We are a start-up about to place our first box-shaped, wheeled delivery robots with pilot users in warehouses, hospitals and campus stores.
There, one person now pushes a loaded cart all day; the robot is to carry the goods and go along with that person.

1. Four robots in the first year, all for daily use. Expect changes after the first weeks.
2. Carry 200 kg spread over the load floor, including two 600 × 400 mm crates, 400 mm high, lifted in from above.
3. With its cover shut, at most 1,100 mm wide, 1,250 mm long and 1,200 mm high over everything.
4. Weigh 30 kg empty, so that two people can lift it into a van.
5. Keep up with a walker at 4.5 km/h, fully loaded, for 12 km on a charge. Recharge overnight.
6. Drive and stand on 10 degree ramps fully loaded, also with the power off. Cross 50 mm sills.
7. Turn on the spot, fully loaded, in a lift lobby.
8. Follow one chosen person among others at 1 to 7 m, or obey a remote from 35 m.
9. Notice obstacles ahead and beside its leading end.
10. Anyone must be able to stop it by hand from one side and from behind, even if its controller has failed. A dead robot must roll by hand.
11. Goods stay covered. The cover stays open while both hands load, and doesn't slam.
12. Indoor use at 5 to 35 °C, on dusty and freshly mopped floors.
13. Battery and electronics can be reached without turning the robot over.
14. It is a mid-priced product: cost matters, but working units matter more.
15. The maker is a small machine builder with welding, machining, sheet-metal, woodworking and printing shops. Its suppliers cast, mould, extrude, cut gears, heat-treat, plate and make electronics.

# The design

## What a loaded robot asks of one wheel

My first mass count comes nearer 50 kg than 30, so I size everything for 250 kg, evenly spread.

- Standing: 250 × 9.81 / 4 = 613 N a wheel.
- Ramp: 2,452 N × sin 10° = 426 N, or 13.5 N m a wheel on a 254 mm tyre.
- Turning on the spot, at a friction of 0.7: each tyre drags with 429 N. With axles 576 mm apart and a track of 912 mm, that splits into 363 N sideways and 229 N along the wheel, or 29 N m.
- A 50 mm sill: the front pair needs 1,226 N × 101 mm = 124 N m about the edge.

The turn sets the rated torque, and the sill sets the peak.

## Choosing wheels, frame and walls

| Choice | Option | At the brief's limits | Result |
|---|---|---|---|
| Wheels | Two driven, plus 200 mm castors | At a 50 mm sill a castor needs a push of √(100² − 50²)/50 = 1.7 times its load | Out |
| | Steered axle | Can't turn on the spot | Out |
| | Four driven, fixed | 29 N m each | Chosen |
| Frame | Welded 30 × 1.5 mm steel tube | 22 m × 1.34 kg/m = 29 kg | Out |
| | 30 mm slotted aluminium profile | About 13 kg; changed with a hex key | Chosen |
| Cargo walls | 1.5 mm solid PP | Much the same weight, about one fiftieth of the stiffness | Out |
| | 8 mm twin-wall PP | 1.2 kg/m² | Chosen |
| Following | Camera | Can lose one person among others | Out |
| | Radio tag, range and bearing | Singles out its wearer | Chosen |

The box has two storeys: a 200 mm bay for battery and electronics, and a cargo space 500 mm high between rails. The frame's underside is 200 mm above the floor, and the drives hang below it.

## Getting 30 N m out of a small motor

A 360 W motor at 4,700 rpm gives 0.73 N m. Two spur stages, 10:78 and 12:69, reduce it 44.85 times: 0.73 × 44.85 × 0.93 = 30 N m rated, and 60 N m peak. One stage would need a 449-tooth wheel, 269 mm across even at module 0.6, which is larger than the tyre.

At the sill, the front pair's 120 N m and the rear pair's push (858 N × 77 mm = 66 N m, at a friction of 0.7) exceed the 124 N m needed.

The axle runs in a 6003 and a 6203, 38 mm apart. In a loaded turn the 6203 carries (613 × 73 + 363 × 127) / 38 = 2.4 kN before gear and traction forces, against a static rating of 4.75 kN.

A spring-applied 0.5 N m brake on each motor gives 22 N m at the wheel. Four hold 706 N on the ramp, where 426 N pulls.

## Keeping the wheels upright

Each gearbox bolts to a folded 6 mm steel mount. Its foot screws to the long rail and bolts right through a crossmember. In the turn, the two through bolts share (613 × 101 + 363 × 200) / 109 = 1.2 kN; I allow 1.8 kN for stickier floors. At the rail's screw holes the foot sees 134 N m over 881 mm³, or 153 MPa, against a yield of 355.

Crossmembers and middle bearer use the heavy grade of profile, with solid stems and corners. If the middle bearer alone took a 200 kg crate, 600 mm wide, it would see 186 N m, or about 80 MPa, against a yield near 170.

## Pieces, materials and processes

At four robots a year no piece gets a mould or die.

| Pieces | Material | Process | What it asks of the shape |
|---|---|---|---|
| Frame bars | 6063-T6 profile, black | Sawn, drilled | Square ends, straight holes |
| Shear bushes | 6061-T6 | Turned | Round |
| Cargo walls, lid panels | Twin-wall PP | Sawn | Rectangles |
| Bay panels, belly pan | ABS; rear panel 5052; pan PP | Laser-cut | Flat |
| Panel strips | PP | Cut from stock | One section |
| Cargo floor | 6 mm plywood | Routed, varnished | Two flat halves |
| Mounts, stay brackets | S355 | Laser-cut, bent, plated | One bend; locating holes made afterwards |
| Tray, straps, sensor plates | 5052 | Laser-cut; tray and straps bent | Constant thickness |
| Gear cases and covers | 6061-T6 | Milled | Rounded inside corners; bearing seats in one set-up |
| Gear wheels, countershafts | 16MnCr5 | Turned, hobbed, case-hardened, ground | Room for the hob |
| Axles; spacers; seal sleeves | 42CrMo4; 11SMnPb30; 420 stainless | Turned, ground | Round; keyseats milled in the axles |
| Gaskets; battery pads; thermal pads | Gasket card; foam; silicone | Laser-cut | Flat |
| Boards; heat sinks | FR4; 6063-T6 | Etched, placed; sawn | Flat; one section |

Motors with brakes and encoders, wheels, bearings, seals, battery, switchgear, sensors, hinges, handle and gas springs are bought.

## A stop that needs no software

Two stop buttons in series feed a rail that alone supplies the contactor's coil, the motor bridges' gates and the brakes. Either button cuts the drives and sets the brakes, whatever the controller does.

Drive leads rise through slit grommets in the belly pan. Sensor leads run in clips under the cargo bearers. Each stop button's lead goes down a post's slot under a cover.

## Building it, and getting back in

Slot nuts go in before the slots close. Bulkheads and lower long rails slide together, the side panels slide in between, then the posts go on. The tray, built on the bench, slides in from one end. End rails, pan, mounts, gearmotors and wheels follow, then floor, walls and lid, and last the rear stop button.

For service, four lashing eyes unscrew and the floor halves lift out over the battery and boards.

## Check against the brief

1. Quantity: met; no piece needs its own mould or die. Changes: met, as the slotted frame comes apart with a hex key. Daily use: the life of gears, bearings and motor brushes isn't shown, and must be worked out before release.
2. Load: met by working for a spread load, **missed** for one heavy crate at an end. Crates have 627 mm between the lashing eyes and 494 mm under the top rails. A single 200 kg crate against the rear wall has its middle 55 mm behind the rear axle. That leaves only about 50 N on the front axle, and on the ramp it would tip the robot backwards. Heavy loads belong between the axles. These must move apart until such a crate, at either end, can't tip the robot on the ramp, standing or braking, and leaves the other axle enough weight to grip, as two brakes alone hold 353 N of the 426. How far, and how gently it must then brake, is to be worked out; the harder turn may need larger motors.
3. Size: met, 980 × 1,163 × 1,063 mm.
4. Mass: **missed**, about 51 kg: bought parts 19, outer frame and panels 14, gearboxes and mounts 10, floor, bearers and the rest 8. The tray's windows and the drilled gears save little. Bought parts, gearboxes and mounts alone make over 28, so no lighter frame reaches 30. It must drive into the van up a 10 degree ramp, 3.5 m long for a floor 600 mm up: will the buyer accept that?
5. Speed: met, 5.0 km/h. Range: to be tested; I estimate 300 of the battery's 480 Wh for 12 km. Recharging: met, about 4 h at 5 A.
6. Ramp: met by working, driving and standing. Sill: 65 mm clear under the mounts; the climb is to be tested, and with it the keyway in the wheel's hub, which sees 60 N m / 8.5 mm / 40 mm² = 176 MPa at peak torque. Cast aluminium yields at about that, so the rim has a hub of C45 steel cast into it, which yields above 300 and adds 60 g a wheel.
7. Turning: met at a friction of 0.7 with the axles where they are now, but with some peak torque at the rear: a spread load's centre lies 12 mm behind the middle of the axles, so the rear wheels need about 33 N m against 30 rated. A grippier floor draws more. The four motors share 1,080 W, so they can't all give rated torque at top speed. 360 W is also high for an 82 mm motor; its data sheet must confirm it.
8. Following and remote: to be tested.
9. Obstacles: two sensors look ahead and one to each side; to be tested. The robot could reverse or swing its tail into someone, so the trailing end has the same four.
10. Stopping: met, with buttons 975 mm up on one side and behind. On the rear bay panel the second would be only 380 mm up, so it sits on the top rail, boxed like the other, though that adds 29 mm to the length. Rolling by hand: **missed**. Four brake levers under the frame must be freed first; the push that it then takes, through the gears, is to be tested. On the ramp two brakes hold only 353 N, so a loaded robot rolls off at the second lever, with someone reaching under it. One sprung handle at the rear must free all four, and set them when let go; its pull, and how it reaches the levers, are to be worked out.
11. Cover: by estimate the gas springs hold it from 15 degrees up; below that it sinks on to pads. To be tested. It has no lock.
12. Environment: the slotted bay panels have room for 30 K of warming. The twin-wall ones aren't sure to: the long cargo walls outgrow the frame by 4.0 mm and have 4 mm of room, and across the flutes it is 2.0 mm in 2 mm. They must be cut smaller. The belly pan is screwed down and grows about 2 mm between its crossbars, so it will bow there unless its screw holes become slots; how far it still does is to be tested. Dust and splashes are to be tested.
13. Access: met, through the cargo floor.
14. Cost: not costed; the pieces and bought parts must be priced before any are ordered.
15. Making: met; every process in the table belongs to the maker's shops or its suppliers.

The model below has neither the wider-set axles nor the brake handle yet, nor the smaller twin-wall panels and the pan's slots. All must be in it before I release it; the van ramp waits only for the buyer's answer.

design.py (build123d, millimetres) builds the pieces and their assembly, and ends with product, the parts list, where each made piece names the folder of its shop programs. Its other words: bodies: what moves as one, the first standing still; joins: how the copies of a body hold; joints: a tree, each at 0 in the pose drawn; stops: copies that meet at the end of a range; loops: pins that close a linkage; couples: gears, screws, belts and cables; rolls: how it runs on the floor; cables: drawn only; order: each copy with the way it comes from, and how far; show: about six seconds of the product at work; along: threaded on before the wire is fixed; carries: the load of its use; yearly: how many are made in a year; spec: the ratings, loads, sizes and flows of such a product; drives: what moves each axis; tools: tool points with their payload. Part 1 of 3:

FILE: design.py
"""Follow-me cargo robot: a lidded box of 30 mm slotted profile on four geared, skid-steered wheels."""

import math
from collections import defaultdict

from build123d import *


# ---------------------------------------------------------------- frame
PROFILE, PROFILE_R, PROFILE_WALL = 30, 1.5, 1  # light 3030 profile, slot 8
SLOT, SLOT_ROOM, CORE_D, STEM, INNER_WALL = 8.2, 16.5, 15, 3.6, 1
CORE_BORE = CORE_D - 2 * INNER_WALL
EDGE_BREAK = 0.2  # the ends that lie open to the hand are brushed after sawing
HALF = PROFILE / 2
SLOT_DEPTH = HALF - CORE_D / 2
CLEAR_X, CLEAR_Y = 680, 1040  # between the posts
BAY_H, CARGO_H = 200, 500  # between the rails
FRAME_Z = 200  # floor to the underside of the frame
LID_GAP = 2
WIDTH, LENGTH = CLEAR_X + 2 * PROFILE, CLEAR_Y + 2 * PROFILE
POST_H = BAY_H + CARGO_H + 3 * PROFILE
POST_X, POST_Y = (CLEAR_X + PROFILE) / 2, (CLEAR_Y + PROFILE) / 2
LOW_Z = FRAME_Z + HALF
MID_Z = LOW_Z + BAY_H + PROFILE
TOP_Z = MID_Z + CARGO_H + PROFILE
LID_Z = TOP_Z + PROFILE + LID_GAP
BAY_Z, CARGO_Z = (LOW_Z + MID_Z) / 2, (MID_Z + TOP_Z) / 2
LID_CLEAR = (CLEAR_Y - PROFILE) / 2
BULKHEAD_Y = 288  # middle of the drive mounts
STRUT_X = 290
BARREL_D, BARREL_L, BARREL_AT = 12, 23, 33  # barrel nut, and its distance from the bar's end
FRAME_SCREW_L, FRAME_SCREW_FLANGE, KEY_HOLE = 40, (15, 1.2), 5  # the head lies in the other bar's slot and is reached through its core
SLOT_NUT = (16, 15.5, 5.4, 2)  # length, width, height under the lips, chamfer
NUT_BALL, NUT_BALL_X = 3, 5.6  # its sprung ball bears on the core, so that the nut stays where it is put
BUSH_D, BUSH_L, BUSH_BORE, BUSH_NOSE = CORE_BORE - 0.2, 26.5, 6.2, (SLOT - 0.2, 0.9)

# ---------------------------------------------------------------- panels and floors
PANEL_T, PANEL_BITE, PANEL_END_BITE = 1.5, 6.3, 5.5  # how far a sheet enters the slots along its sides and at its ends, where it has room to grow by 30 K
TWIN_T, TWIN_SKIN, TWIN_WEB, TWIN_PITCH, TWIN_BITE = 8, 0.5, 0.5, 10, 6.5  # twin-wall sheet of 1.2 kg a m2 for the cargo box, flutes lengthwise; it fills the slot
STRIP_WALL, STRIP_DEPTH, STRIP_W, STRIP_GRIP, STRIP_SHORT = 0.6, 7.4, 10, 0.2, 2
FLOOR_T, FLOOR_LEDGE, FLOOR_GAP, FINGER_D = 6, 8, 2, 25
LASHING_X, EYE_COLLAR, EYE_RING, EYE_THREAD = 322, (17, 5), (16, 28), 13  # eyes beside the walls, clear of a 600 mm crate
FLOOR_SCREWS = [(x, y) for y in (-BULKHEAD_Y, BULKHEAD_Y) for x in (-LASHING_X, LASHING_X)]
FINGER_Y = 450
PAN_T, PAN_LAP, PAN_GAP = 1.2, 24, 2
PAN_END_X, PAN_SIDE_Y = 240, 100
PAN_SCREWS = [(x, y) for y in (-POST_Y, POST_Y) for x in (-PAN_END_X, PAN_END_X)] + [(x, y) for x in (-POST_X, POST_X) for y in (-PAN_SIDE_Y, PAN_SIDE_Y)] + [(0, -BULKHEAD_Y), (0, BULKHEAD_Y)]
GROMMET_HOLE, MOTOR_GROMMET_HOLE = 12, 20  # a lead's plug passes it: JST XH or XA; XT60
SIGNAL_D, WIRE_D, DUMP_D, POWER_D, MOTOR_LEAD_D = 4, 2.2, 3, 5, 7.5  # 2 to 12 cores; 0.75, 1.5 and 6 mm2; 2 x 2.5 mm2
CLEARANCE = {3: 3.4, 4: 4.5, 5: 5.5, 6: 6.6}
PITCH = {3: 0.5, 4: 0.7, 5: 0.8, 6: 1, 12: 1.75}

# ---------------------------------------------------------------- lid
HINGE_Y = (-335, 0, 335)
HINGE_L, HINGE_LEAF, HINGE_T, HINGE_SEAT, KNUCKLE_D, HINGE_PIN, HINGE_OFF, HINGE_PITCH = 48, 29, 6, 5.5, 12, 4, 7, 25
HINGE_X, HINGE_Z = WIDTH / 2 + HINGE_OFF, (TOP_Z + LID_Z) / 2
HANDLE_PITCH, HANDLE_L, HANDLE_H, HANDLE_W, HANDLE_SEAT = 120, 142, 41, 20, 13.5
LID_OPEN = 110
PAD_Y, PAD_X = 480, -POST_X + 9
STAY_D, STAY_WALL, STAY_ROD, STAY_GUIDE_L, STAY_PISTON_L = 15, 1, 6, 15, 10  # gas spring 6/15
STAY_EYE, STAY_NECK, STAY_TUBE_L, STAY_HOLE, STAY_PIN, STAY_PLAY = (16, 15), 16, 262, 8.2, 8, 0.5  # eye across and wide; neck and tube from the eye's centre
BRACKET_T, BRACKET_W, BRACKET_PITCH, BRACKET_TOE, BRACKET_REACH = 1.8, 90, 70, 13, 27.5  # its foot lies in the lid's gap; toe and reach from the slot
BRACKET_EYE, BRACKET_H, BRACKET_HOLE, BRACKET_R = 16, 26, 6.1, 8  # eye and leg, down from the foot's underside
LID_BRACKET = Vector(HINGE_X - 440, 0, LID_Z - HALF - BRACKET_T)
FRAME_BRACKET = Vector(HINGE_X - 125, 0, TOP_Z + HALF)
STAY_PIVOT, STAY_FOOT = (at - (0, 0, BRACKET_EYE) for at in (LID_BRACKET, FRAME_BRACKET))
STAY_Y = POST_Y - BRACKET_REACH
STAY_SHUT = (STAY_FOOT - STAY_PIVOT).length
HINGE_AT = Vector(HINGE_X, 0, HINGE_Z)
STAY_STROKE = (HINGE_AT + (STAY_PIVOT - HINGE_AT).rotate(Axis.Y, LID_OPEN) - STAY_FOOT).length - STAY_SHUT

# ---------------------------------------------------------------- wheel drive: X to the rear, Z outward along the axle, Z = 0 on the mount
TYRE_D, TYRE_W, TYRE_PITCHES, TREAD = 254, 68, 24, 5
RIM_D, RIM_FLANGE_D, RIM_W, RIM_LIP, RIM_WALL = 152, 168, 52, 2.5, 2.5
HUB_D, HUB_RING, SPOKES, SPOKE_W = 34, (58, 42), 3, 8
HUB_CORE_D = 28  # of steel, cast into the rim: at peak torque the key presses with 176 MPa
WHEEL_Z, AXLE_HEIGHT = 81, TYRE_D / 2
MOUNT_X, MOUNT_T, MOUNT_BEND, MOUNT_L = 375, 6, 8, 160  # S355MC, the grade for cold forming, for a loaded spin
LOCK_WASHER = (6.4, 10, 1)
MOUNT_MID = 12  # from the axle back to the middle of the mount
MOUNT_TOP, MOUNT_DROP, MOUNT_CORNERS = FRAME_Z - AXLE_HEIGHT, 62, (22, 58)
FOOT_RAIL, FOOT_REACH, FOOT_TIP = 35, 152, 30
RAIL_BOLT_PITCH, CROSS_BOLTS = 124, (117, 141)  # two screws in the rail's slot; two bolts right through the crossmember take the wheel's overhang, 1.8 kN in a loaded spin
BOLT_SLEEVE, SLEEVE_HOLE, WIDE_WASHER = (6.2, 10), 10.1, (6.6, 22, 2)  # the sleeve keeps the bolt from crushing the profile; the ISO 7094 washer spans its slot
CROSS_BOLT_X = [side * (MOUNT_X - reach) for side in (-1, 1) for reach in CROSS_BOLTS]
FOOT_BOLTS = [(MOUNT_MID + way * RAIL_BOLT_PITCH / 2, MOUNT_X - POST_X) for way in (-1, 1)] + [(MOUNT_MID, reach) for reach in CROSS_BOLTS]
AXLE_Y = (-BULKHEAD_Y - MOUNT_MID, BULKHEAD_Y - MOUNT_MID)
MOTOR_X, MOTOR_D, MOTOR_CAN, MOTOR_BELL = 36, 82, 62, 14
MOTOR_HOLE = MOTOR_D + 2  # in the mount
MOTOR_PILOT, MOTOR_SHAFT, MOTOR_PCD = 20, 10, 64
MOTOR_LEAD, BRAKE_LEAD, ENCODER_LEAD = (235, MOTOR_X + 32.5), (180, MOTOR_X + 23.5), (205, MOTOR_X + 12)  # where they rise through the pan: from the middle, behind the axle
BRAKE_D, BRAKE_L, BRAKE_LEVER = 56, 20, (8, 12, 3)  # on the motor's tail; the lever frees it by hand, to push the cart
ENCODER_D, ENCODER_L = 38, 16
BELL_Z = -MOTOR_CAN - MOTOR_BELL
MOTOR_WATTS, MOTOR_RPM, MOTOR_OVERLOAD, GEAR_EFFICIENCY = 360, 4700, 2, 0.93  # 18.5 A rated, 37 A peak

FIRST = dict(module=0.6, pinion=10, wheel=78)
FINAL = dict(module=1.25, pinion=12, wheel=69)
SHIFT, BACKLASH = 0.35, 0.06  # plus on the pinions, minus on the wheels; thinning of each tooth
FIRST_CENTRES, FINAL_CENTRES = (stage["module"] * (stage["pinion"] + stage["wheel"]) / 2 for stage in (FIRST, FINAL))
COUNTER_ANGLE = math.degrees(math.acos((FINAL_CENTRES**2 + MOTOR_X**2 - FIRST_CENTRES**2) / (2 * FINAL_CENTRES * MOTOR_X)))
COUNTER = Vector(FINAL_CENTRES, 0).rotate(Axis.Z, COUNTER_ANGLE)

DRUM_X, DRUM_R, NOSE, NOSE_R, CASE_WALL, CASE_BLEND = 24, 60, 49, 22, 2.5, 4.5
SEAM_RIB, SEAM_Z, COVER_Z = 4, 20, 46
NOSE_BAND, BAND_Z = 2, 33  # the step on the cover
GASKET_T, GASKET_SQUEEZED = 0.5, 0.45
BOSS_D, COLUMN_D = 13, 12
NOSE_BOLTS, NOSE_SCREWS = [(-47, 38), (-47, -38)], [(-24, 51), (-24, -51)]
DRUM_BOLTS, DRUM_SCREW = [(DRUM_X, 54), (DRUM_X, -54)], (DRUM_X + 54, 0)
CASE_BOLTS, COVER_SCREWS = NOSE_BOLTS + DRUM_BOLTS, NOSE_SCREWS + [DRUM_SCREW]
DOWELS, DOWEL_D, DOWEL_L, DOWEL_DEPTH = [(-40, 32), (62, -38)], 4, 10, 7
MOUNT_DOWELS = [(DOWELS[0][0], way * DOWELS[0][1]) for way in (-1, 1)]  # they locate the case on its mount
DOWEL_SLOT = (5, 4.05)  # long and wide: the mount takes the upper dowel in a reamed hole, and the lower in this slot, which points at the hole
MOTOR_SCREWS = [tuple(Vector(MOTOR_X, 0) + Vector(MOTOR_PCD / 2, 0).rotate(Axis.Z, angle))[:2] for angle in (15, 135, 255)]
SCREW_THREAD, BOLT_THREAD, TAP_RUNOUT, COUNTERBORE = 11, 16, 3, (8, 4.5)
BEARINGS = {"6203": (17, 40, 12, 24.4), "6003": (17, 35, 10, 22.8), "608": (8, 22, 7, 12.5)}  # bore, outside, width, inner ring; a loaded spin puts 2.5 kN on the 6203 (C0 4.75) and 1.9 on the 6003 (3.25)
SEAT_WALL, RELIEF, RELIEF_STEP, LEAD_IN = 3.5, 1, 3, 0.5
END_FLOAT = 0.25  # behind the bearings in the case; their outer rings slide, so that closing the cover can't jam them
INNER_SEAT_Z, OUTER_SEAT_Z, WHEEL_SEAT_Z = 3, 35, 40  # where the bearings begin: both in the case; the countershaft's and the axle's in the cover
CASE_SEATS = [(Vector(), "6003"), (COUNTER, "608")]
SEAL, SEAL_PRESS, SEAL_Z, SEAL_LIP_D, SNOUT_D, SNOUT_Z = (25, 35, 5), 0.2, 53, 29, 47, 59.5
FIRST_Z, PINION_Z, FINAL_Z = (11, 20), (20, 34), (21, 33)  # faces of the teeth
COUNTER_SEAT, COUNTER_SHOULDER = 10, 11
AXLE_D, AXLE_COLLAR, AXLE_END, AXLE_THREAD, AXLE_RELIEF, THREAD_LEAD = 17, 21, 109, 12, (9.4, 3.5), 1.2
GEAR_PRESS, PRESS, LIGHT_PRESS, SEAT_PLAY, SLIP = 0.025, 0.006, 0.004, 0.012, 0.03  # on the diameter: gears; 17 and 8 mm journals, k5; bearing seats, H7; the wheel hub and the dowels' free ends
GEAR_HUB_D, GEAR_HUB_Z, GEAR_WEB, GEAR_RIM_D = 28, 15, 3, 75
WEB_HOLES, WEB_HOLE_D, WEB_PCD = 6, 18, 51
FIRST_HOLES, FIRST_HOLE_D, FIRST_PCD = 6, 10, 28  # they lighten the first wheel
SPACER_D, SPACER_BORE = 22, 17.1
HUB_Z = (61, 91)
KEYS = {"counter": (3, 8, 1.8, 15.2), "gear": (5, 16, 3, 24), "wheel": (5, 25, 3, 74)}  # DIN 6885 A: size, length, depth in the shaft, middle
KEY_TOP = 0.3  # room over a key in its hub
QUENCH_R = 0.5  # in the inside corners of hardened pieces

# ---------------------------------------------------------------- sensors and controls
SONAR_X, SONAR_Y, SONAR_Z = 255, -437, 420
SONAR_BODY, SONAR_EARS, SONAR_EAR_T = (30, 19, 14), 42, 3
PLATE_T, PLATE_PITCH, PLATE_TOP, PLATE_FOOT, PLATE_BELOW, PLATE_ABOVE = 3, 64, 78, 52, 13, 7
UWB, UWB_Z, UWB_PITCH = (46, 72, 24), 386, 50
DISPLAY, DISPLAY_WINDOW, DISPLAY_PITCH, DISPLAY_AT = (96, 56, 6), (72, 44), 84, (150, 375)
PANEL_THREAD, PANEL_HOLE = 22, 22.3  # 22 mm control devices, IEC 60947-5-1
CONTROLS = {"Camera": (-90, 385), "Main switch": (-250, 300), "Charging socket": (-170, 300)}  # x, z on the rear bay panel
STOP_BOX, STOP_PITCH, STOP_SEAT, STOP_Y, STOP_X = (84, 30, 26), 68, 3, -430, -250  # stop buttons at hand height: on the left top rail by the leading end, and on the rear top rail
STOP_LEAD, REAR_STOP_LEAD, SLOT_COVER_L, SLOT_COVER_Z = (-300, -480), (-300, 480), 680, 210  # each lead runs down a post's slot under a cover, and up through the pan

# ---------------------------------------------------------------- equipment tray, all of it
TRAY_L, TRAY_T, TRAY_LIP, TRAY_SCREW_X = 2 * BULKHEAD_Y + PROFILE, 1.2, 30, 110
MAIN_WINDOW, DRIVER_WINDOW, WINDOW_R = (100, 46), (76, 80), 8  # under the boards: they lighten the tray and let air up to the heat sinks
TRAY_Z = LOW_Z + HALF
DECK_Z = TRAY_Z + TRAY_T
BATTERY, BATTERY_POLE_X, CHARGE_PORT_X, POLE_H = (263, 86, 70), 110, -80, 10
STRAP_X, STRAP_T, STRAP_W, STRAP_FOOT, STRAP_SCREW_Y, STRAP_GAP = 60, 2, 25, 24, 60, 0.75
FOAM_T, FOAM_SQUEEZED, FOAM_L = 3, 2, 30  # about 70 kPa as squeezed, four times the battery's weight
BATTERY_Z = DECK_Z + FOAM_SQUEEZED
TRAY_W = BATTERY[0] + 2 * (FOAM_SQUEEZED + TRAY_T)  # its lips squeeze the pads at the battery's ends
BOARD_T, BOARD_R, BOARD_MARGIN = 1.6, 3, 5
MAIN_BOARD, MAIN_AT, MAIN_LIFT, MAIN_MID_HOLE = (130, 100), (-55, -165), 10, 33
DRIVER_BOARD, DRIVER_AT, DRIVER_LIFT = (110, 110), (74, 160), 18
SINK, SINK_Y, SINK_BASE, SINK_FINS, SINK_FIN, SINK_PITCH, SINK_PAD_T = (100, 25, 12), -5, 3, 4, 1.6, 92, 0.5
CLINCH = (5.4, 7.9, 2)  # M4: hole, body, height
STANDOFF_D = 4.2
SWITCHGEAR = {"Main fuse": (-100, 120, 64), "Logic fuse": (-100, 215, 44), "Charge fuse": (-60, 110, 44), "Contactor": (-45, 190, 60), "Minus post": (-5, 105, 36)}  # x, y, pitch of its two screws
RESISTOR, RESISTOR_Y, RESISTOR_PITCH = (65, 27, 24), 249, (35, 37)  # 100 W aluminium-clad, one beyond each driver
RESISTOR_FOOT, RESISTOR_LUGS = (47.5, 3), (88, 5, 2)
RECEIVER, RECEIVER_AT = (35, 22, 12), (-47, -258)
MAIN_SOCKETS = {  # x, y, angle
    "sonar left": (-42, -43, 0), "sonar front left": (-25, -43, 0), "uwb front": (-8, -43, 0), "receiver": (8, -43, 0),
    "sonar front right": (25, -43, 0), "sonar right": (42, -43, 0),
    "encoder front left": (-58, -24, 90), "encoder rear left": (-58, -6, 90), "side stop": (-58, 7.5, 90),
    "encoder front right": (58, -26, 90), "driver front": (58, 0, 90), "encoder rear right": (58, 26, 90),
    "supply": (-49.5, 44, 0), "stop": (-38.5, 43, 0), "coil": (-28.5, 43, 0), "camera": (-19, 43, 0),
    "display": (-6, 43, 0), "uwb rear": (9, 43, 0), "driver rear": (33, 43, 0),
    "sonar left at rear": (-58, 18.5, 90), "sonar rear left": (-58, 31.5, 90), "sonar rear right": (21, 32, 0), "sonar right at rear": (34.5, 32, 0)}
SOCKET_SERIES = dict.fromkeys(MAIN_SOCKETS, "XH") | {"supply": "VH", "stop": "XA", "side stop": "XA", "coil": "PH"}  # JST; each 24 V lead has a series or pin count of its own, and fits no other socket
DRIVER_LINES = ["EN", "A1", "A2", "IS_A", "B1", "B2", "IS_B", "NTC", "RAIL", "BRAKE", "STOP"]  # pins 2 to 12 of a driver's signal lead; pin 1 is ground
DRIVER_SOCKETS = {  # XT60 for supply and motors, XT30 for the resistor, JST XH for the rest
    "supply": (-28, 27), "signal": (27, 48), "motor a": (-20, -39), "motor b": (20, -39), "brake a": (-37, -49), "brake b": (37, -49), "resistor": (0, -49)}
VH_PITCH, XT30_PITCH, XT60_PITCH, SOCKET_H = 3.96, 5, 7.2, {"PH": 6, "XH": 7, "XA": 7, "VH": 11, "XT30": 11, "XT60": 16}
CLIP, CLIP_EYE, CLIP_BORE = (10, 24, 1), 5, 5
COIL_TAB_X = -14  # on the contactor

BASE = (Align.CENTER, Align.CENTER, Align.MIN)
HUNG = (Align.CENTER, Align.CENTER, Align.MAX)


# ================================================================ shared features
def turned(outline):
    """Revolves a half section of (radius, z) about Z."""
    with BuildPart() as part:
        with BuildSketch(Plane.XZ):
            Polygon(*outline, align=None)
        revolve(axis=Axis.Z)
    return part.part


def ring(bore, outside, z0, z1, edge=0.0):
    """A ring about Z, with its four edges chamfered."""
    a, b = bore / 2, outside / 2
    if not edge:
        return turned([(a, z0), (b, z0), (b, z1), (a, z1)])
    return turned([(a + edge, z0), (b - edge, z0), (b, z0 + edge), (b, z1 - edge), (b - edge, z1), (a + edge, z1), (a, z1 - edge), (a, z0 + edge)])


def blind_hole(d, depth):
    """The room that a 140 degree drill leaves under z = 0."""
    return turned([(0, 0), (d / 2, 0), (d / 2, -depth), (0, -depth - d / 2 * math.tan(math.radians(20)))])


def tapped_hole(d, depth):
    """A blind thread under z = 0, with the core drilled deeper."""
    core, floor = (d - PITCH[d]) / 2, -depth - TAP_RUNOUT
    return turned([(0, 0), (d / 2, 0), (d / 2, -depth), (core, -depth), (core, floor), (0, floor - core * math.tan(math.radians(20)))])


def corners(sketch):
    """The vertices of a sketch at which its edges don't run on smoothly."""
    def ways(vertex):
        return [edge.tangent_at(end) for edge in sketch.edges() for end in (0, 1) if (edge.position_at(end) - Vector(vertex)).length < 1e-4]
    return [vertex for vertex in sketch.vertices() if len(pair := ways(vertex)) == 2 and pair[0].cross(pair[1]).length > 1e-3]


def board_holes(size):
    return [(x * (size[0] / 2 - BOARD_MARGIN), y * (size[1] / 2 - BOARD_MARGIN)) for x in (-1, 1) for y in (-1, 1)]


# ================================================================ frame
def profile_section(heavy=False):
    """Four T-slots round a wide tube. The stems and corners are hollow, except in the heavy grade."""
    lip, side, web = HALF - PROFILE_WALL, SLOT_ROOM / 2, STEM / math.sqrt(2)
    void = lip - side - INNER_WALL
    with BuildSketch() as section:
        RectangleRounded(PROFILE, PROFILE, PROFILE_R)
        with PolarLocations(0, 4):
            Polygon((web, 0), (side + web, -side), (lip, -side), (lip, -SLOT / 2), (HALF, -SLOT / 2),
                    (HALF, SLOT / 2), (lip, SLOT / 2), (lip, side), (side + web, side), align=None, mode=Mode.SUBTRACT)
        if not heavy:
            with GridLocations(2 * lip - void, 2 * lip - void, 2, 2):
                RectangleRounded(void, void, PROFILE_R - PROFILE_WALL, mode=Mode.SUBTRACT)
            with PolarLocations(0, 2, 45, 180):
                Rectangle(PROFILE, STEM - 2 * INNER_WALL, mode=Mode.SUBTRACT)
        Circle(CORE_D / 2)
        Circle(CORE_BORE / 2, mode=Mode.SUBTRACT)
    return section.sketch


def profile_bar(length, barrels=True, across=(), through=(), sleeves=(), heavy=False, open_ends=False):
    """A length of profile along Z. The barrel holes enter its +X face; the key holes pass its core along X (across) or Y (through) at those places, the sleeves' holes along Y."""
    with BuildPart() as bar:
        extrude(profile_section(heavy), amount=length / 2, both=True)
        if open_ends:
            chamfer(bar.faces().filter_by(Plane.XY).edges(), EDGE_BREAK)
        if barrels:
            with Locations(*[Plane((HALF, 0, z), z_dir=(1, 0, 0)) for z in barrel_places(length)]):
                Hole(BARREL_D / 2, BARREL_L)
        if across or through:
            with Locations(*[Plane((0, 0, z), z_dir=(1, 0, 0)) for z in across], *[Plane((0, 0, z), z_dir=(0, 1, 0)) for z in through]):
                Hole(KEY_HOLE / 2)
        if sleeves:
            with Locations(*[Plane((0, 0, z), z_dir=(0, 1, 0)) for z in sleeves]):
                Hole(SLEEVE_HOLE / 2)
    return bar.part


def barrel_places(length):
    return [end * (length / 2 - BARREL_AT) for end in (-1, 1)]


POST_LEVELS = [z - FRAME_Z - POST_H / 2 for z in (LOW_Z, MID_Z, TOP_Z)]
BARS = {
    "Post": dict(length=POST_H, barrels=False, across=POST_LEVELS, through=POST_LEVELS, open_ends=True),
    "Bottom rail": dict(length=CLEAR_Y, across=(-BULKHEAD_Y, BULKHEAD_Y)),
    "Middle rail": dict(length=CLEAR_Y, across=(-BULKHEAD_Y, 0, BULKHEAD_Y)),
    "Top rail": dict(length=CLEAR_Y),
    "Cross rail": dict(length=CLEAR_X),
    "Lid rail": dict(length=LENGTH, barrels=False, across=(-POST_Y, 0, POST_Y), open_ends=True),
    "Bulkhead rail": dict(length=CLEAR_X, through=(-STRUT_X, STRUT_X)),
    "Crossmember": dict(length=CLEAR_X, through=(-STRUT_X, STRUT_X), sleeves=CROSS_BOLT_X, heavy=True),  # takes the wheels' overhang
    "Middle bearer": dict(length=CLEAR_X, heavy=True),  # has no struts, and takes a load that stands in the middle of the floor
    "Strut": dict(length=BAY_H),
}


def make_post():
    return profile_bar(**BARS["Post"])


def make_bottom_rail():
    return profile_bar(**BARS["Bottom rail"])


def make_middle_rail():
    return profile_bar(**BARS["Middle rail"])


def make_top_rail():
    return profile_bar(**BARS["Top rail"])


def make_cross_rail():
    return profile_bar(**BARS["Cross rail"])


def make_lid_rail():
    return profile_bar(**BARS["Lid rail"])


def make_bulkhead_rail():
    return profile_bar(**BARS["Bulkhead rail"])


def make_crossmember():
    return profile_bar(**BARS["Crossmember"])


def make_middle_bearer():
    return profile_bar(**BARS["Middle bearer"])


def make_strut():
    return profile_bar(**BARS["Strut"])


def make_shear_bush():
    """It sits in the core of a bearer or crossmember, and its nose in the long rail's slot, so that the load doesn't hang on friction; z = 0 is the bar's end."""
    bore, body, (nose, high) = BUSH_BORE / 2, BUSH_D / 2, BUSH_NOSE
    return turned([(bore, -BUSH_L), (body - LEAD_IN, -BUSH_L), (body, LEAD_IN - BUSH_L), (body, 0), (nose / 2, 0), (nose / 2, high), (bore, high)])


def make_barrel_nut():
    """z = 0 is the face of the profile; the thread runs along X."""
    with BuildPart() as barrel:
        Cylinder(BARREL_D / 2 - 0.1, BARREL_L, align=HUNG)
        chamfer(barrel.edges().filter_by(GeomType.CIRCLE), 0.3)
        add(hexagon_socket(4, 0, 5), mode=Mode.SUBTRACT)
        with Locations(Plane((0, 0, -HALF), z_dir=(1, 0, 0))):
            Hole(3)
    return barrel.part


def make_frame_screw():
    with BuildPart() as screw:
        add(button_screw(6, FRAME_SCREW_L))
        add(ring(6, FRAME_SCREW_FLANGE[0], 0, FRAME_SCREW_FLANGE[1]))
    return screw.part


def slot_nut(d):
    """z = 0 is the face of the profile; the slot runs along X."""
    length, width, height, bevel = SLOT_NUT
    neck, top, foot = SLOT / 2 - 0.2, -PROFILE_WALL, -PROFILE_WALL - height
    half = [(width / 2 - bevel, foot), (width / 2, foot + bevel), (width / 2, top), (neck, top), (neck, -0.4)]
    with BuildPart() as nut:
        with BuildSketch(Plane.YZ):
            Polygon(*half, *[(-y, z) for y, z in reversed(half)], align=None)
        extrude(amount=length / 2, both=True)
        with Locations((NUT_BALL_X, 0, NUT_BALL / 2 - SLOT_DEPTH)):
            Sphere(NUT_BALL / 2)
        Hole(d / 2)
    return nut.part


def make_slot_nut_m6():
    return slot_nut(6)


def make_slot_nut_m4():
    return slot_nut(4)


# ================================================================ panels and floors
def panel(width, height, holes=(), windows=()):
    """The sheet for an opening; holes are (x, y, d), windows (x, y, width, height)."""
    with BuildPart() as sheet:
        with BuildSketch():
            RectangleRounded(width + 2 * PANEL_END_BITE, height + 2 * PANEL_BITE, 2)
            for x, y, d in holes:
                with Locations((x, y)):
                    Circle(d / 2, mode=Mode.SUBTRACT)
            for x, y, wide, high in windows:
                with Locations((x, y)):
                    RectangleRounded(wide, high, 2, mode=Mode.SUBTRACT)
        extrude(amount=PANEL_T)
    return sheet.part


UWB_HOLES = [(0, UWB_Z - BAY_Z, GROMMET_HOLE)] + [(0, UWB_Z - BAY_Z + way * UWB_PITCH / 2, CLEARANCE[3]) for way in (-1, 1)]
SONAR_HOLES = [(x, SONAR_Z - BAY_Z, GROMMET_HOLE) for x in (-SONAR_X, SONAR_X)]


def twin_section(opening):
    """Two skins and the webs between them, seen along the flutes."""
    wide = opening + 2 * TWIN_BITE
    flutes = round(wide / TWIN_PITCH)
    pitch = (wide - TWIN_WEB) / flutes
    with BuildSketch() as section:
        Rectangle(wide, TWIN_T)
        with GridLocations(pitch, 0, flutes, 1):
            Rectangle(pitch - TWIN_WEB, TWIN_T - 2 * TWIN_SKIN, mode=Mode.SUBTRACT)
    return section.sketch


def twin_panel(length, opening):
    """The twin-wall sheet for an opening, about its middle plane; the flutes run along X."""
    with BuildPart() as sheet:
        extrude(Plane.YZ * twin_section(opening), amount=length / 2 + PANEL_END_BITE, both=True)
    return sheet.part


TWIN_PANELS = {"Upper side panel": (CLEAR_Y, CARGO_H), "Upper end panel": (CLEAR_X, CARGO_H), "Lid panel": (CLEAR_X, LID_CLEAR)}


def make_upper_side_panel():
    return twin_panel(*TWIN_PANELS["Upper side panel"])


def make_upper_end_panel():
    return twin_panel(*TWIN_PANELS["Upper end panel"])


def make_lid_panel():
    return twin_panel(*TWIN_PANELS["Lid panel"])


def make_bay_side_panel():
    return panel(CLEAR_Y, BAY_H, [(y, SONAR_Z - BAY_Z, GROMMET_HOLE) for y in (SONAR_Y, -SONAR_Y)])


def make_front_bay_panel():
    return panel(CLEAR_X, BAY_H, UWB_HOLES + SONAR_HOLES)


def make_control_panel():
    x, y = DISPLAY_AT[0], DISPLAY_AT[1] - BAY_Z
    screws = [(x + way * DISPLAY_PITCH / 2, y, CLEARANCE[3]) for way in (-1, 1)]
    devices = [(across, z - BAY_Z, PANEL_HOLE) for across, z in CONTROLS.values()]
    return panel(CLEAR_X, BAY_H, UWB_HOLES + SONAR_HOLES + screws + devices, [(x, y, *DISPLAY_WINDOW)])


STRIPS = {CLEAR_Y: "Long strip", CLEAR_X: "Cross strip", BAY_H: "Bay strip"}  # by the opening that they line


def strip_outline():
    """A channel that fills the slot: its wings lie on the profile's face (y = 0) and their lips grip the panel."""
    side, wall, lip = SLOT / 2 - 0.1, STRIP_WALL, PANEL_T / 2 - STRIP_GRIP
    half = [(side, STRIP_DEPTH), (side, 0), (STRIP_W / 2, 0), (STRIP_W / 2, -wall), (lip + 0.4, -wall), (lip, -wall / 2), (lip, 0), (side - wall, 0), (side - wall, STRIP_DEPTH - wall)]
    return half + [(-x, y) for x, y in reversed(half)]


def panel_strip(opening):
    with BuildPart() as strip:
        with BuildSketch():
            Polygon(*strip_outline(), align=None)
        extrude(amount=(opening - STRIP_SHORT) / 2, both=True)
    return strip.part


def make_long_strip():
    return panel_strip(CLEAR_Y)


def make_cross_strip():
    return panel_strip(CLEAR_X)


def make_bay_strip():
    return panel_strip(BAY_H)


def make_cargo_floor():
    """The rear one of two halves that meet on the middle bearer; each lifts out past the top rails."""
    with BuildPart() as floor:
        with BuildSketch():
            with Locations((0, FLOOR_GAP / 2)):
                Rectangle(CLEAR_X + 2 * FLOOR_LEDGE, (CLEAR_Y - FLOOR_GAP) / 2 + FLOOR_LEDGE, align=(Align.CENTER, Align.MIN))
            with Locations((-POST_X, POST_Y), (POST_X, POST_Y)):
                RectangleRounded(PROFILE + 2 * FLOOR_GAP, PROFILE + 2 * FLOOR_GAP, 4, mode=Mode.SUBTRACT)
            with Locations((0, FINGER_Y)):
                Circle(FINGER_D / 2, mode=Mode.SUBTRACT)
        extrude(amount=FLOOR_T)
        with Locations(*[at for at in FLOOR_SCREWS if at[1] > 0]):
            Hole(CLEARANCE[6] / 2)
    return floor.part


def make_lashing_eye():
    """DIN 580 eye bolt; z = 0 is the collar's underside, and the ring stands in YZ."""
    (collar, high), (bore, outside) = EYE_COLLAR, EYE_RING
    with BuildPart() as eye:
        add(turned([*shank(6, EYE_THREAD), (3, 0), (collar / 2, 0), (collar / 2, high / 2), (collar / 2 - 2, high), (0, high)]))
        with Locations(Plane((0, 0, high / 2 + outside / 2), z_dir=(1, 0, 0))):
            Torus((outside + bore) / 4, (outside - bore) / 4)
    return eye.part


def lead_holes(side, axle_y):
    """Where a drive's motor, brake and encoder leads pass the belly pan."""
    return [(side * x, axle_y + y) for x, y in (MOTOR_LEAD, BRAKE_LEAD, ENCODER_LEAD)]


def make_belly_pan():
    rail, tip, wide, narrow = MOUNT_X - FOOT_RAIL - PAN_GAP, MOUNT_X - FOOT_REACH - PAN_GAP, MOUNT_L / 2 + PAN_GAP, FOOT_TIP / 2 + PAN_GAP
    motor_leads, brake_leads, encoder_leads = zip(*[lead_holes(side, y) for side in (-1, 1) for y in AXLE_Y])
    with BuildPart() as pan:
        with BuildSketch() as plan:
            Rectangle(CLEAR_X + 2 * PAN_LAP, CLEAR_Y + 2 * PAN_LAP)
            with GridLocations(2 * POST_X, 2 * POST_Y, 2, 2):
                Rectangle(PROFILE + 2 * PAN_GAP, PROFILE + 2 * PAN_GAP, mode=Mode.SUBTRACT)
            with Locations((0, -BULKHEAD_Y), (0, BULKHEAD_Y)), PolarLocations(0, 2):
                Polygon((tip, -narrow), (rail, -wide), (MOUNT_X, -wide), (MOUNT_X, wide), (rail, wide), (tip, narrow), align=None, mode=Mode.SUBTRACT)
            fillet(plan.vertices(), 2)
            with Locations(*PAN_SCREWS):
                Circle(CLEARANCE[6] / 2, mode=Mode.SUBTRACT)
            with Locations(*motor_leads):
                Circle(MOTOR_GROMMET_HOLE / 2, mode=Mode.SUBTRACT)
            with Locations(STOP_LEAD, REAR_STOP_LEAD, *brake_leads, *encoder_leads):
                Circle(GROMMET_HOLE / 2, mode=Mode.SUBTRACT)
        extrude(amount=PAN_T)
    return pan.part


GROMMETS = {"Signal grommet": (SIGNAL_D, GROMMET_HOLE), "Motor grommet": (MOTOR_LEAD_D, MOTOR_GROMMET_HOLE)}  # each grips its lead; slit to go round it, drawn shut


def grommet_ring(name):
    bore, seat = (d / 2 for d in GROMMETS[name])
    return turned([(bore, -2), (seat - 0.5, -2), (seat + 0.8, 0), (seat, 0), (seat, PANEL_T), (seat + 2, PANEL_T), (seat + 1, PANEL_T + 2), (bore, PANEL_T + 2)])


# ================================================================ lid fittings
def hinge_leaf(way, knuckles):
    """The pin lies along Z; the leaf's back is at x = -HINGE_OFF and it reaches toward way * Y."""
    step, play = HINGE_L / 5, 0.2
    with BuildPart() as leaf:
        with BuildSketch(Plane.YZ.offset(-HINGE_OFF)) as plan:
            with Locations((way * (HINGE_LEAF + HINGE_OFF) / 2, 0)):
                Rectangle(HINGE_LEAF - HINGE_OFF, HINGE_L)
            fillet(plan.vertices().group_by(Axis.X)[-1 if way > 0 else 0], 5)
        extrude(amount=HINGE_T)
        for k in knuckles:
            with BuildSketch(Plane.XY.offset(k * step)):
                Circle(KNUCKLE_D / 2)
                with Locations((HINGE_T / 2 - HINGE_OFF, way * (HINGE_OFF + 1.5) / 2)):
                    Rectangle(HINGE_T, HINGE_OFF + 0.5)
            extrude(amount=step / 2 - play / 2, both=True)
        with Locations(*[Plane((HINGE_T - HINGE_OFF, way * (LID_Z - HINGE_Z), z), z_dir=(1, 0, 0)) for z in (-HINGE_PITCH / 2, HINGE_PITCH / 2)]):
            CounterBoreHole(CLEARANCE[6] / 2, 5.5, HINGE_T - HINGE_SEAT)
    return leaf.part


def make_hinge_fixed_leaf():
    with BuildPart() as leaf:
        add(hinge_leaf(-1, (-2, 0, 2)))
        Cylinder(HINGE_PIN / 2, HINGE_L)
    return leaf.part


def make_hinge_lid_leaf():
    with BuildPart() as leaf:
        add(hinge_leaf(1, (-1, 1)))
        Hole(HINGE_PIN / 2 + 0.1)
    return leaf.part


def make_handle():
    end, grip = HANDLE_L / 2, HANDLE_H - 9
    with BuildPart() as handle:
        with BuildSketch(Plane.YZ) as side:
            Polygon((-end, 0), (-end + 22, 0), (-end + 28, grip), (end - 28, grip), (end - 22, 0), (end, 0), (end - 2, HANDLE_SEAT + 3),
                    (end - 19, HANDLE_H), (-end + 19, HANDLE_H), (-end + 2, HANDLE_SEAT + 3), align=None)
            fillet(side.vertices().filter_by_position(Axis.Y, 1, HANDLE_H), 6)
        extrude(amount=HANDLE_W / 2, both=True)
        fillet([edge for edge in handle.edges() if abs(abs(edge.center().X) - HANDLE_W / 2) < 1e-3 and edge.center().Z > 1], 2)
        with Locations((0, -HANDLE_PITCH / 2, HANDLE_H), (0, HANDLE_PITCH / 2, HANDLE_H)):
            CounterBoreHole(CLEARANCE[6] / 2, 6, HANDLE_H - HANDLE_SEAT)
    return handle.part


def make_lid_pad():
    return turned([(0, 0), (4, 0), (3.35, -LID_GAP), (0, -LID_GAP)])


def stay_eye(z, way):
    """A gas spring's end fitting at that height: its pin lies along Y, and its neck reaches toward way * Z."""
    across, wide = STAY_EYE
    with BuildPart() as eye:
        with BuildSketch(Plane.XZ):
            with Locations((0, z)):
                Circle(across / 2)
            with Locations((0, z + way * STAY_NECK / 2)):
                Rectangle(STAY_D - 3, STAY_NECK)
            with Locations((0, z)):
                Circle(STAY_HOLE / 2, mode=Mode.SUBTRACT)
        extrude(amount=wide / 2, both=True)
    return eye.part


def make_stay():
    """The gas spring's tube, along Z from the eye that hangs on the lid."""
    outside, bore, rod = STAY_D / 2, STAY_D / 2 - STAY_WALL, STAY_ROD / 2 + 0.05
    floor, guide = STAY_NECK + 4, STAY_TUBE_L - STAY_GUIDE_L
    with BuildPart() as tube:
        add(stay_eye(0, 1))
        add(turned([(0, STAY_NECK), (outside - 1, STAY_NECK), (outside, STAY_NECK + 1), (outside, STAY_TUBE_L - 1), (outside - 1, STAY_TUBE_L), (rod, STAY_TUBE_L), (rod, guide),
                    (bore, guide), (bore, floor), (0, floor)]))
    return tube.part


def make_stay_rod():
    """Piston, rod and the eye on the frame, as they stand in the tube with the lid shut; the piston meets the guide as the lid is fully open."""
    face, piston, rod = STAY_TUBE_L - STAY_GUIDE_L - STAY_STROKE, STAY_D / 2 - STAY_WALL - 0.05, STAY_ROD / 2
    with BuildPart() as stay:
        add(turned([(0, face - STAY_PISTON_L), (piston, face - STAY_PISTON_L), (piston, face), (rod, face), (rod, STAY_SHUT - STAY_NECK), (0, STAY_SHUT - STAY_NECK)]))
        add(stay_eye(STAY_SHUT, -1))
    return stay.part


def bent_section(plane, points, thickness, radius):
    """The edge view of a bent sheet, from the corners of its middle line."""
    with BuildSketch(plane) as section:
        with BuildLine():
            FilletPolyline(*points, radius=radius + thickness / 2)
        trace(line_width=thickness)
    return section.sketch


def make_stay_bracket():
    """The foot lies on z = 0 over a slot along X; the leg hangs down on the +Y side."""
    t, leg = BRACKET_T, BRACKET_REACH - BRACKET_T / 2
    with BuildPart() as bracket:
        extrude(bent_section(Plane.YZ, [(-BRACKET_TOE, t / 2), (leg, t / 2), (leg, -BRACKET_H)], t, t), amount=BRACKET_W / 2, both=True)
        fillet(bracket.edges().filter_by(Axis.Y).group_by(Axis.Z)[0], BRACKET_R)
        with GridLocations(BRACKET_PITCH, 0, 2, 1):
            Hole(CLEARANCE[4] / 2)
        with Locations(Plane((0, leg, -BRACKET_EYE), z_dir=(0, 1, 0))):
            Hole(BRACKET_HOLE / 2)
    return bracket.part


def make_stay_pin():
    """ISO 7379 shoulder screw; z = 0 is the shoulder."""
    top = STAY_EYE[1] + 2 * STAY_PLAY
    with BuildPart() as pin:
        add(turned([(0, -11), (2.4, -11), (3, -10.4), (3, 0), (STAY_PIN / 2, 0), (STAY_PIN / 2, top), (6.5, top), (6.5, top + 5), (6, top + 5.5), (0, top + 5.5)]))
        add(hexagon_socket(4, top + 5.5, 3.3), mode=Mode.SUBTRACT)
    return pin.part


# ================================================================ gearbox, in the drive's own coordinates
def seam_outline():
    """The flange at the seam: round at the motor's drum, squarer at the nose, with the screw bosses."""
    with BuildSketch() as outline:
        with Locations((DRUM_X, 0)):
            Circle(DRUM_R)
        RectangleRounded(2 * (NOSE + SEAM_RIB), 2 * (NOSE + SEAM_RIB), NOSE_R + SEAM_RIB)
        with Locations(*NOSE_BOLTS, *NOSE_SCREWS):
            Circle(BOSS_D / 2)
        fillet(corners(outline), CASE_BLEND)
    return outline.sketch


def case_outline(band=0):
    """A drum round the motor and a nose round the axle's wheel, from which the screw bosses stand out as ribs; band widens the nose."""
    with BuildSketch() as outline:
        with Locations((DRUM_X, 0)):
            Circle(DRUM_R)
        Circle(NOSE + band)
        for x, y in NOSE_BOLTS + NOSE_SCREWS:
            with Locations((x / 2, y / 2)):
                SlotCenterToCenter(math.hypot(x, y), BOSS_D, rotation=math.degrees(math.atan2(y, x)))
        offset(amount=CASE_BLEND)
        offset(amount=-CASE_BLEND)
    return outline.sketch


def case_room():
    """The room for the gears, round the screw columns."""
    with BuildSketch() as room:
        Circle(NOSE - CASE_WALL)
        with Locations((DRUM_X, 0)):
            Circle(DRUM_R - CASE_WALL)
        with Locations(*DRUM_BOLTS, DRUM_SCREW, DOWELS[1]):
            Circle(COLUMN_D / 2, mode=Mode.SUBTRACT)
        fillet(corners(room), CASE_BLEND)
    return room.sketch


def bearing_seat(name, play=0.0):
    """The room for a bearing under z = 0: lead-in, seat, and a relief that clears the inner ring."""
    r, width = (BEARINGS[name][1] + SEAT_PLAY) / 2, BEARINGS[name][2] + play
    return turned([(0, 0), (r + LEAD_IN, 0), (r, -LEAD_IN), (r, -width), (r - RELIEF_STEP, -width), (r - RELIEF_STEP, -width - RELIEF), (0, -width - RELIEF)])


def make_gear_case():
    with BuildPart() as case:
        extrude(case_outline(), amount=SEAM_Z - SEAM_RIB)
        extrude(Plane.XY.offset(SEAM_Z - SEAM_RIB) * seam_outline(), amount=SEAM_RIB)
        extrude(Plane.XY.offset(CASE_WALL) * case_room(), amount=SEAM_Z, mode=Mode.SUBTRACT)
        for at, name in CASE_SEATS:
            top = INNER_SEAT_Z + BEARINGS[name][2]
            with Locations(at + (0, 0, top)):
                Cylinder(BEARINGS[name][1] / 2 + SEAT_WALL, top - CASE_WALL, align=HUNG)
                add(bearing_seat(name, END_FLOAT), mode=Mode.SUBTRACT)
        with Locations((MOTOR_X, 0)):
            Hole(MOTOR_PILOT / 2)
        with Locations(*CASE_BOLTS, *MOTOR_SCREWS):
            Hole(CLEARANCE[5] / 2)
        with Locations(*[(x, y, SEAM_Z) for x, y in COVER_SCREWS]):
            add(tapped_hole(4, SCREW_THREAD), mode=Mode.SUBTRACT)
        with Locations(*[(x, y, SEAM_Z) for x, y in DOWELS], *[Plane((x, y, 0), z_dir=(0, 0, -1)) for x, y in MOUNT_DOWELS]):
            add(blind_hole(DOWEL_D, DOWEL_DEPTH), mode=Mode.SUBTRACT)
    return case.part


def make_gear_cover():
    face, roof, lip_z = SEAM_Z + GASKET_SQUEEZED, COVER_Z - CASE_WALL, SEAL_Z + SEAL[2]
    seat_r, seat_z = (BEARINGS["6203"][1] + SEAT_PLAY) / 2, WHEEL_SEAT_Z + BEARINGS["6203"][2]
    with BuildPart() as cover:
        extrude(Plane.XY.offset(face) * seam_outline(), amount=SEAM_RIB)
        extrude(Plane.XY.offset(face + SEAM_RIB) * case_outline(NOSE_BAND), amount=BAND_Z - face - SEAM_RIB)
        extrude(Plane.XY.offset(BAND_Z) * case_outline(), amount=COVER_Z - BAND_Z)
        extrude(Plane.XY.offset(face) * case_room(), amount=roof - face, mode=Mode.SUBTRACT)
        with Locations((0, 0, WHEEL_SEAT_Z)):
            Cylinder(SNOUT_D / 2, SNOUT_Z - WHEEL_SEAT_Z, align=BASE)
        add(turned([(0, WHEEL_SEAT_Z), (seat_r + LEAD_IN, WHEEL_SEAT_Z), (seat_r, WHEEL_SEAT_Z + LEAD_IN), (seat_r, seat_z), (SEAL[1] / 2 + LEAD_IN, seat_z), (SEAL[1] / 2, seat_z + LEAD_IN),
                    (SEAL[1] / 2, lip_z), (SEAL_LIP_D / 2, lip_z), (SEAL_LIP_D / 2, SNOUT_Z), (0, SNOUT_Z)]), mode=Mode.SUBTRACT)
        with Locations(Plane(COUNTER + (0, 0, OUTER_SEAT_Z), z_dir=(0, 0, -1))):
            Cylinder(BEARINGS["608"][1] / 2 + SEAT_WALL, roof - OUTER_SEAT_Z, align=HUNG)
            add(bearing_seat("608"), mode=Mode.SUBTRACT)
        with Locations(*[(x, y, COVER_Z) for x, y in COVER_SCREWS]):
            CounterBoreHole(CLEARANCE[4] / 2, COUNTERBORE[0] / 2, COUNTERBORE[1])
        with Locations(*[Plane((x, y, face), z_dir=(0, 0, -1)) for x, y in CASE_BOLTS]):
            add(tapped_hole(5, BOLT_THREAD), mode=Mode.SUBTRACT)
        with Locations(*[Plane((x, y, face), z_dir=(0, 0, -1)) for x, y in DOWELS]):
            add(blind_hole(DOWEL_D + SLIP, DOWEL_DEPTH), mode=Mode.SUBTRACT)
    return cover.part


def make_case_gasket():
    with BuildPart() as gasket:
        with BuildSketch():
            add(seam_outline())
            add(case_room(), mode=Mode.SUBTRACT)
            with Locations(*CASE_BOLTS):
                Circle(CLEARANCE[5] / 2, mode=Mode.SUBTRACT)
            with Locations(*COVER_SCREWS, *DOWELS):
                Circle(CLEARANCE[4] / 2, mode=Mode.SUBTRACT)
        extrude(amount=GASKET_T)
    return gasket.part


def make_motor_gasket():
    with BuildPart() as gasket:
        with BuildSketch():
            with Locations((MOTOR_X, 0)):
                Circle(MOTOR_D / 2 - 1)
                Circle(MOTOR_PILOT / 2 + 0.3, mode=Mode.SUBTRACT)
            with Locations(*MOTOR_SCREWS):
                Circle(CLEARANCE[5] / 2, mode=Mode.SUBTRACT)
        extrude(amount=-GASKET_T)
    return gasket.part


def tip_diameter(module, teeth, shift):
    return module * (teeth + 2 + 2 * shift)


def gear_outline(module, teeth, shift, z):
    """20 degree involute teeth at height z, the first on +X."""
    pressure = math.radians(20)
    pitch, tip = module * teeth / 2, tip_diameter(module, teeth, shift) / 2
    base, root = pitch * math.cos(pressure), tip - 2.25 * module
    thickness = module * (math.pi / 2 + 2 * shift * math.tan(pressure)) - BACKLASH
    foot = max(base, root + 0.3 * module)

    def half_angle(r):
        roll = math.acos(base / r)
        return thickness / (2 * pitch) + math.tan(pressure) - pressure - math.tan(roll) + roll

    def at(r, angle):
        return r * math.cos(angle), r * math.sin(angle)

    flank, gap = (foot, (foot + tip) / 2, tip), math.pi / teeth
    with BuildSketch(Plane.XY.offset(z)) as outline:
        with BuildLine():
            for k in range(teeth):
                mid = 2 * gap * k
                ThreePointArc(*[at(r, mid - half_angle(r)) for r in flank])
                ThreePointArc(*[at(tip, mid + way * half_angle(tip)) for way in (-1, 0, 1)])
                ThreePointArc(*[at(r, mid + half_angle(r)) for r in flank])
                ThreePointArc(at(foot, mid + half_angle(foot)), at(root, mid + gap), at(foot, mid + 2 * gap - half_angle(foot)))
        make_face()
    return outline.sketch


def keyseat(key, shaft_d):
    """The pocket for a key in the +X side of a shaft."""
    size, length, depth, middle = KEYS[key]
    with BuildPart() as seat:
        with BuildSketch(Plane((shaft_d / 2 - depth, 0, middle), x_dir=(0, 0, 1), z_dir=(1, 0, 0))):
            SlotOverall(length, size)
        extrude(amount=size)
    return seat.part


def keyway_top(key, shaft_d):
    size, _, depth, _ = KEYS[key]
    return shaft_d / 2 - depth + size + KEY_TOP

def keyed_bore(key, d, z0, z1, corner=0.0):
    """The room for a shaft and its key in a hub, with a lead-in at both ends."""
    r = d / 2
    with BuildPart() as bore:
        add(turned([(0, z0), (r + LEAD_IN, z0), (r, z0 + LEAD_IN), (r, z1 - LEAD_IN), (r + LEAD_IN, z1), (0, z1)]))
        with Locations((0, 0, z0)):
            Box(keyway_top(key, d), KEYS[key][0], z1 - z0, align=(Align.MIN, Align.CENTER, Align.MIN))
        if corner:
            fillet(bore.edges().filter_by(Axis.Z).group_by(Axis.X)[-1], corner)
    return bore.part


def circles(part, *places):
    """The round edges about Z at each (diameter, z)."""
    return [edge for edge in part.edges().filter_by(GeomType.CIRCLE) for d, z in places if abs(2 * edge.radius - d) + (edge.arc_center - (0, 0, z)).length < 1e-3]


def make_first_wheel():
    with BuildPart() as wheel:
        extrude(gear_outline(FIRST["module"], FIRST["wheel"], -SHIFT, FIRST_Z[0]), amount=FIRST_Z[1] - FIRST_Z[0])
        with PolarLocations(FIRST_PCD / 2, FIRST_HOLES, 180 / FIRST_HOLES):
            Hole(FIRST_HOLE_D / 2)
        add(keyed_bore("counter", COUNTER_SEAT, *FIRST_Z), mode=Mode.SUBTRACT)
    return wheel.part


def make_final_wheel():
    with BuildPart() as wheel:
        extrude(gear_outline(FINAL["module"], FINAL["wheel"], -SHIFT, FINAL_Z[0]), amount=FINAL_Z[1] - FINAL_Z[0])
        with Locations((0, 0, GEAR_HUB_Z)):
            Cylinder(GEAR_HUB_D / 2, FINAL_Z[0] - GEAR_HUB_Z, align=BASE)
        add(ring(GEAR_HUB_D, GEAR_RIM_D, FINAL_Z[0] + GEAR_WEB, FINAL_Z[1]), mode=Mode.SUBTRACT)
        fillet(circles(wheel, (GEAR_HUB_D, FINAL_Z[0]), (GEAR_HUB_D, FINAL_Z[0] + GEAR_WEB), (GEAR_RIM_D, FINAL_Z[0] + GEAR_WEB)), QUENCH_R)
        with PolarLocations(WEB_PCD / 2, WEB_HOLES, 180 / WEB_HOLES):
            Hole(WEB_HOLE_D / 2)
        add(keyed_bore("gear", AXLE_D, GEAR_HUB_Z, FINAL_Z[1], QUENCH_R), mode=Mode.SUBTRACT)
    return wheel.part


def make_countershaft():
    bore, _, width, _ = BEARINGS["608"]
    journal, seat, shoulder, c = (bore + LIGHT_PRESS) / 2, (COUNTER_SEAT + GEAR_PRESS) / 2, COUNTER_SHOULDER / 2, LEAD_IN
    start, step, end = INNER_SEAT_Z, INNER_SEAT_Z + width, OUTER_SEAT_Z + width
    with BuildPart() as shaft:
        add(turned([(0, start), (journal - c, start), (journal, start + c), (journal, step), (seat - 0.3, step), (seat, step + 0.3), (seat, PINION_Z[0]), (shoulder, PINION_Z[0]),
                    (shoulder, OUTER_SEAT_Z), (journal, OUTER_SEAT_Z), (journal, end - c), (journal - c, end), (0, end)]))
        extrude(gear_outline(FINAL["module"], FINAL["pinion"], SHIFT, PINION_Z[0]), amount=PINION_Z[1] - PINION_Z[0])
        fillet(circles(shaft, (2 * seat, PINION_Z[0])), QUENCH_R)
        add(keyseat("counter", COUNTER_SEAT), mode=Mode.SUBTRACT)
    return shaft.part


AXLE_COLLAR_Z, AXLE_SEAT_END, AXLE_SHOULDER = INNER_SEAT_Z + BEARINGS["6003"][2], WHEEL_SEAT_Z + BEARINGS["6203"][2], HUB_Z[1] - AXLE_RELIEF[1]


def make_axle():
    seat, slip, collar, thread, c = (AXLE_D + PRESS) / 2, (AXLE_D - SLIP) / 2, AXLE_COLLAR / 2, AXLE_THREAD / 2, LEAD_IN
    gear, neck, relief_end = (AXLE_D + GEAR_PRESS) / 2, AXLE_RELIEF[0] / 2, AXLE_SHOULDER + AXLE_RELIEF[1]
    with BuildPart() as axle:
        add(turned([(0, INNER_SEAT_Z), (seat - c, INNER_SEAT_Z), (seat, INNER_SEAT_Z + c), (seat, AXLE_COLLAR_Z), (collar, AXLE_COLLAR_Z), (collar, GEAR_HUB_Z),
                    (gear, GEAR_HUB_Z), (gear, FINAL_Z[1]), (seat, FINAL_Z[1]), (seat, AXLE_SEAT_END), (slip, AXLE_SEAT_END), (slip, AXLE_SHOULDER - c), (slip - c, AXLE_SHOULDER), (neck, AXLE_SHOULDER),
                    (neck, relief_end), (thread, relief_end), (thread, AXLE_END - THREAD_LEAD), (thread - THREAD_LEAD, AXLE_END), (0, AXLE_END)]))
        add(keyseat("gear", AXLE_D), mode=Mode.SUBTRACT)
        add(keyseat("wheel", AXLE_D), mode=Mode.SUBTRACT)
    return axle.part


def make_gear_spacer():
    return ring(SPACER_BORE, SPACER_D, FINAL_Z[1], WHEEL_SEAT_Z)


def make_seal_sleeve():
    return ring(SPACER_BORE, SEAL[0], AXLE_SEAT_END, HUB_Z[0], LEAD_IN)


def make_shaft_seal():
    lip, outside, width = SEAL[0] / 2, (SEAL[1] + SEAL_PRESS) / 2, SEAL[2]
    return turned([(outside, 0), (outside, width), (lip + 0.6, width), (lip - 0.15, 1.2), (lip + 1, 0.4), (lip + 1.8, 0.4), (lip + 1.8, width - 1.2), (outside - 1.2, width - 1.2), (outside - 1.2, 0)])


def make_counter_key():
    return keyseat("counter", COUNTER_SEAT)


def make_gear_key():
    return keyseat("gear", AXLE_D)


def make_wheel_key():
    return keyseat("wheel", AXLE_D)


def bearing_ring(name, outer):
    bore, outside, width, inner = BEARINGS[name]
    return ring(inner + 0.4, outside, 0, width, 0.3) if outer else ring(bore, inner, 0, width)


def make_motor_body():
    r = MOTOR_D / 2
    with BuildPart() as body:
        add(turned([(MOTOR_SHAFT / 2 + 0.1, 2.5), (MOTOR_PILOT / 2 - 0.5, 2.5), (MOTOR_PILOT / 2 - 0.02, 2), (MOTOR_PILOT / 2 - 0.02, 0), (r - 1, 0), (r, -1), (r, -MOTOR_CAN),
                    (r - 10, -MOTOR_CAN), (r - 10, -12), (MOTOR_SHAFT / 2 + 0.1, -12)]))
        with Locations(*[(x - MOTOR_X, y) for x, y in MOTOR_SCREWS]):
            Hole(2.5, 9)
    return body.part


def make_motor_end_bell():
    r, back = MOTOR_D / 2, BELL_Z
    with BuildPart() as bell:
        add(turned([(r - 4, -MOTOR_CAN), (r, -MOTOR_CAN), (r, back), (3.1, back), (3.1, back + 4), (r - 4, back + 4)]))
        fillet(bell.edges().filter_by(GeomType.CIRCLE).group_by(Axis.Z)[0].sort_by(SortBy.RADIUS)[-1], 4)
    return bell.part


def make_motor_rotor():
    """Armature, commutator and shaft; the pinion is cut on the front end, the brake's disc and the encoder's magnet ring sit on the tail."""
    shaft, back, tail, disc = MOTOR_SHAFT / 2, BELL_Z, BELL_Z - BRAKE_L, BRAKE_D / 2 - 5
    core, root = MOTOR_D / 2 - 10.6, tip_diameter(FIRST["module"], FIRST["pinion"], SHIFT) / 2 - 2.25 * FIRST["module"] - 0.1
    with BuildPart() as rotor:
        add(turned([(0, FIRST_Z[0]), (root, FIRST_Z[0]), (root, FIRST_Z[0] - 1), (shaft, FIRST_Z[0] - 3.5), (shaft, -12.2), (18, -12.2), (core, -20), (core, -52), (18, -58), (11, -58), (11, back + 4.2),
                    (3, back + 4.2), (3, back - 2.2), (disc, back - 2.2), (disc, back - 4.8), (3, back - 4.8), (3, tail - 3), (11, tail - 3), (11, tail - 8), (0, tail - 8)]))
        extrude(gear_outline(FIRST["module"], FIRST["pinion"], SHIFT, FIRST_Z[0] - 1), amount=FIRST_Z[1] - FIRST_Z[0] + 1)
    return rotor.part


def make_motor_brake():
    """Springs clamp the rotor's disc unless the coil is fed."""
    r, back, (wide, long, thick) = BRAKE_D / 2, BELL_Z - BRAKE_L, BRAKE_LEVER
    with BuildPart() as brake:
        add(turned([(3.2, BELL_Z), (r, BELL_Z), (r, back + 1), (r - 1, back), (3.2, back), (3.2, BELL_Z - 5), (r - 4, BELL_Z - 5), (r - 4, BELL_Z - 2), (3.2, BELL_Z - 2)]))
        with BuildSketch(Plane.XY.offset(BELL_Z - BRAKE_L / 2)):
            SlotCenterPoint((-r - long / 4, 0), (wide / 2 - r - long, 0), wide)
        extrude(amount=thick)
    return brake.part


def make_encoder():
    r, top = ENCODER_D / 2, BELL_Z - BRAKE_L
    return turned([(r, top), (r, top - ENCODER_L + 1.5), (r - 1.5, top - ENCODER_L), (0, top - ENCODER_L), (0, top - 10), (r - 2, top - 10), (r - 2, top)])
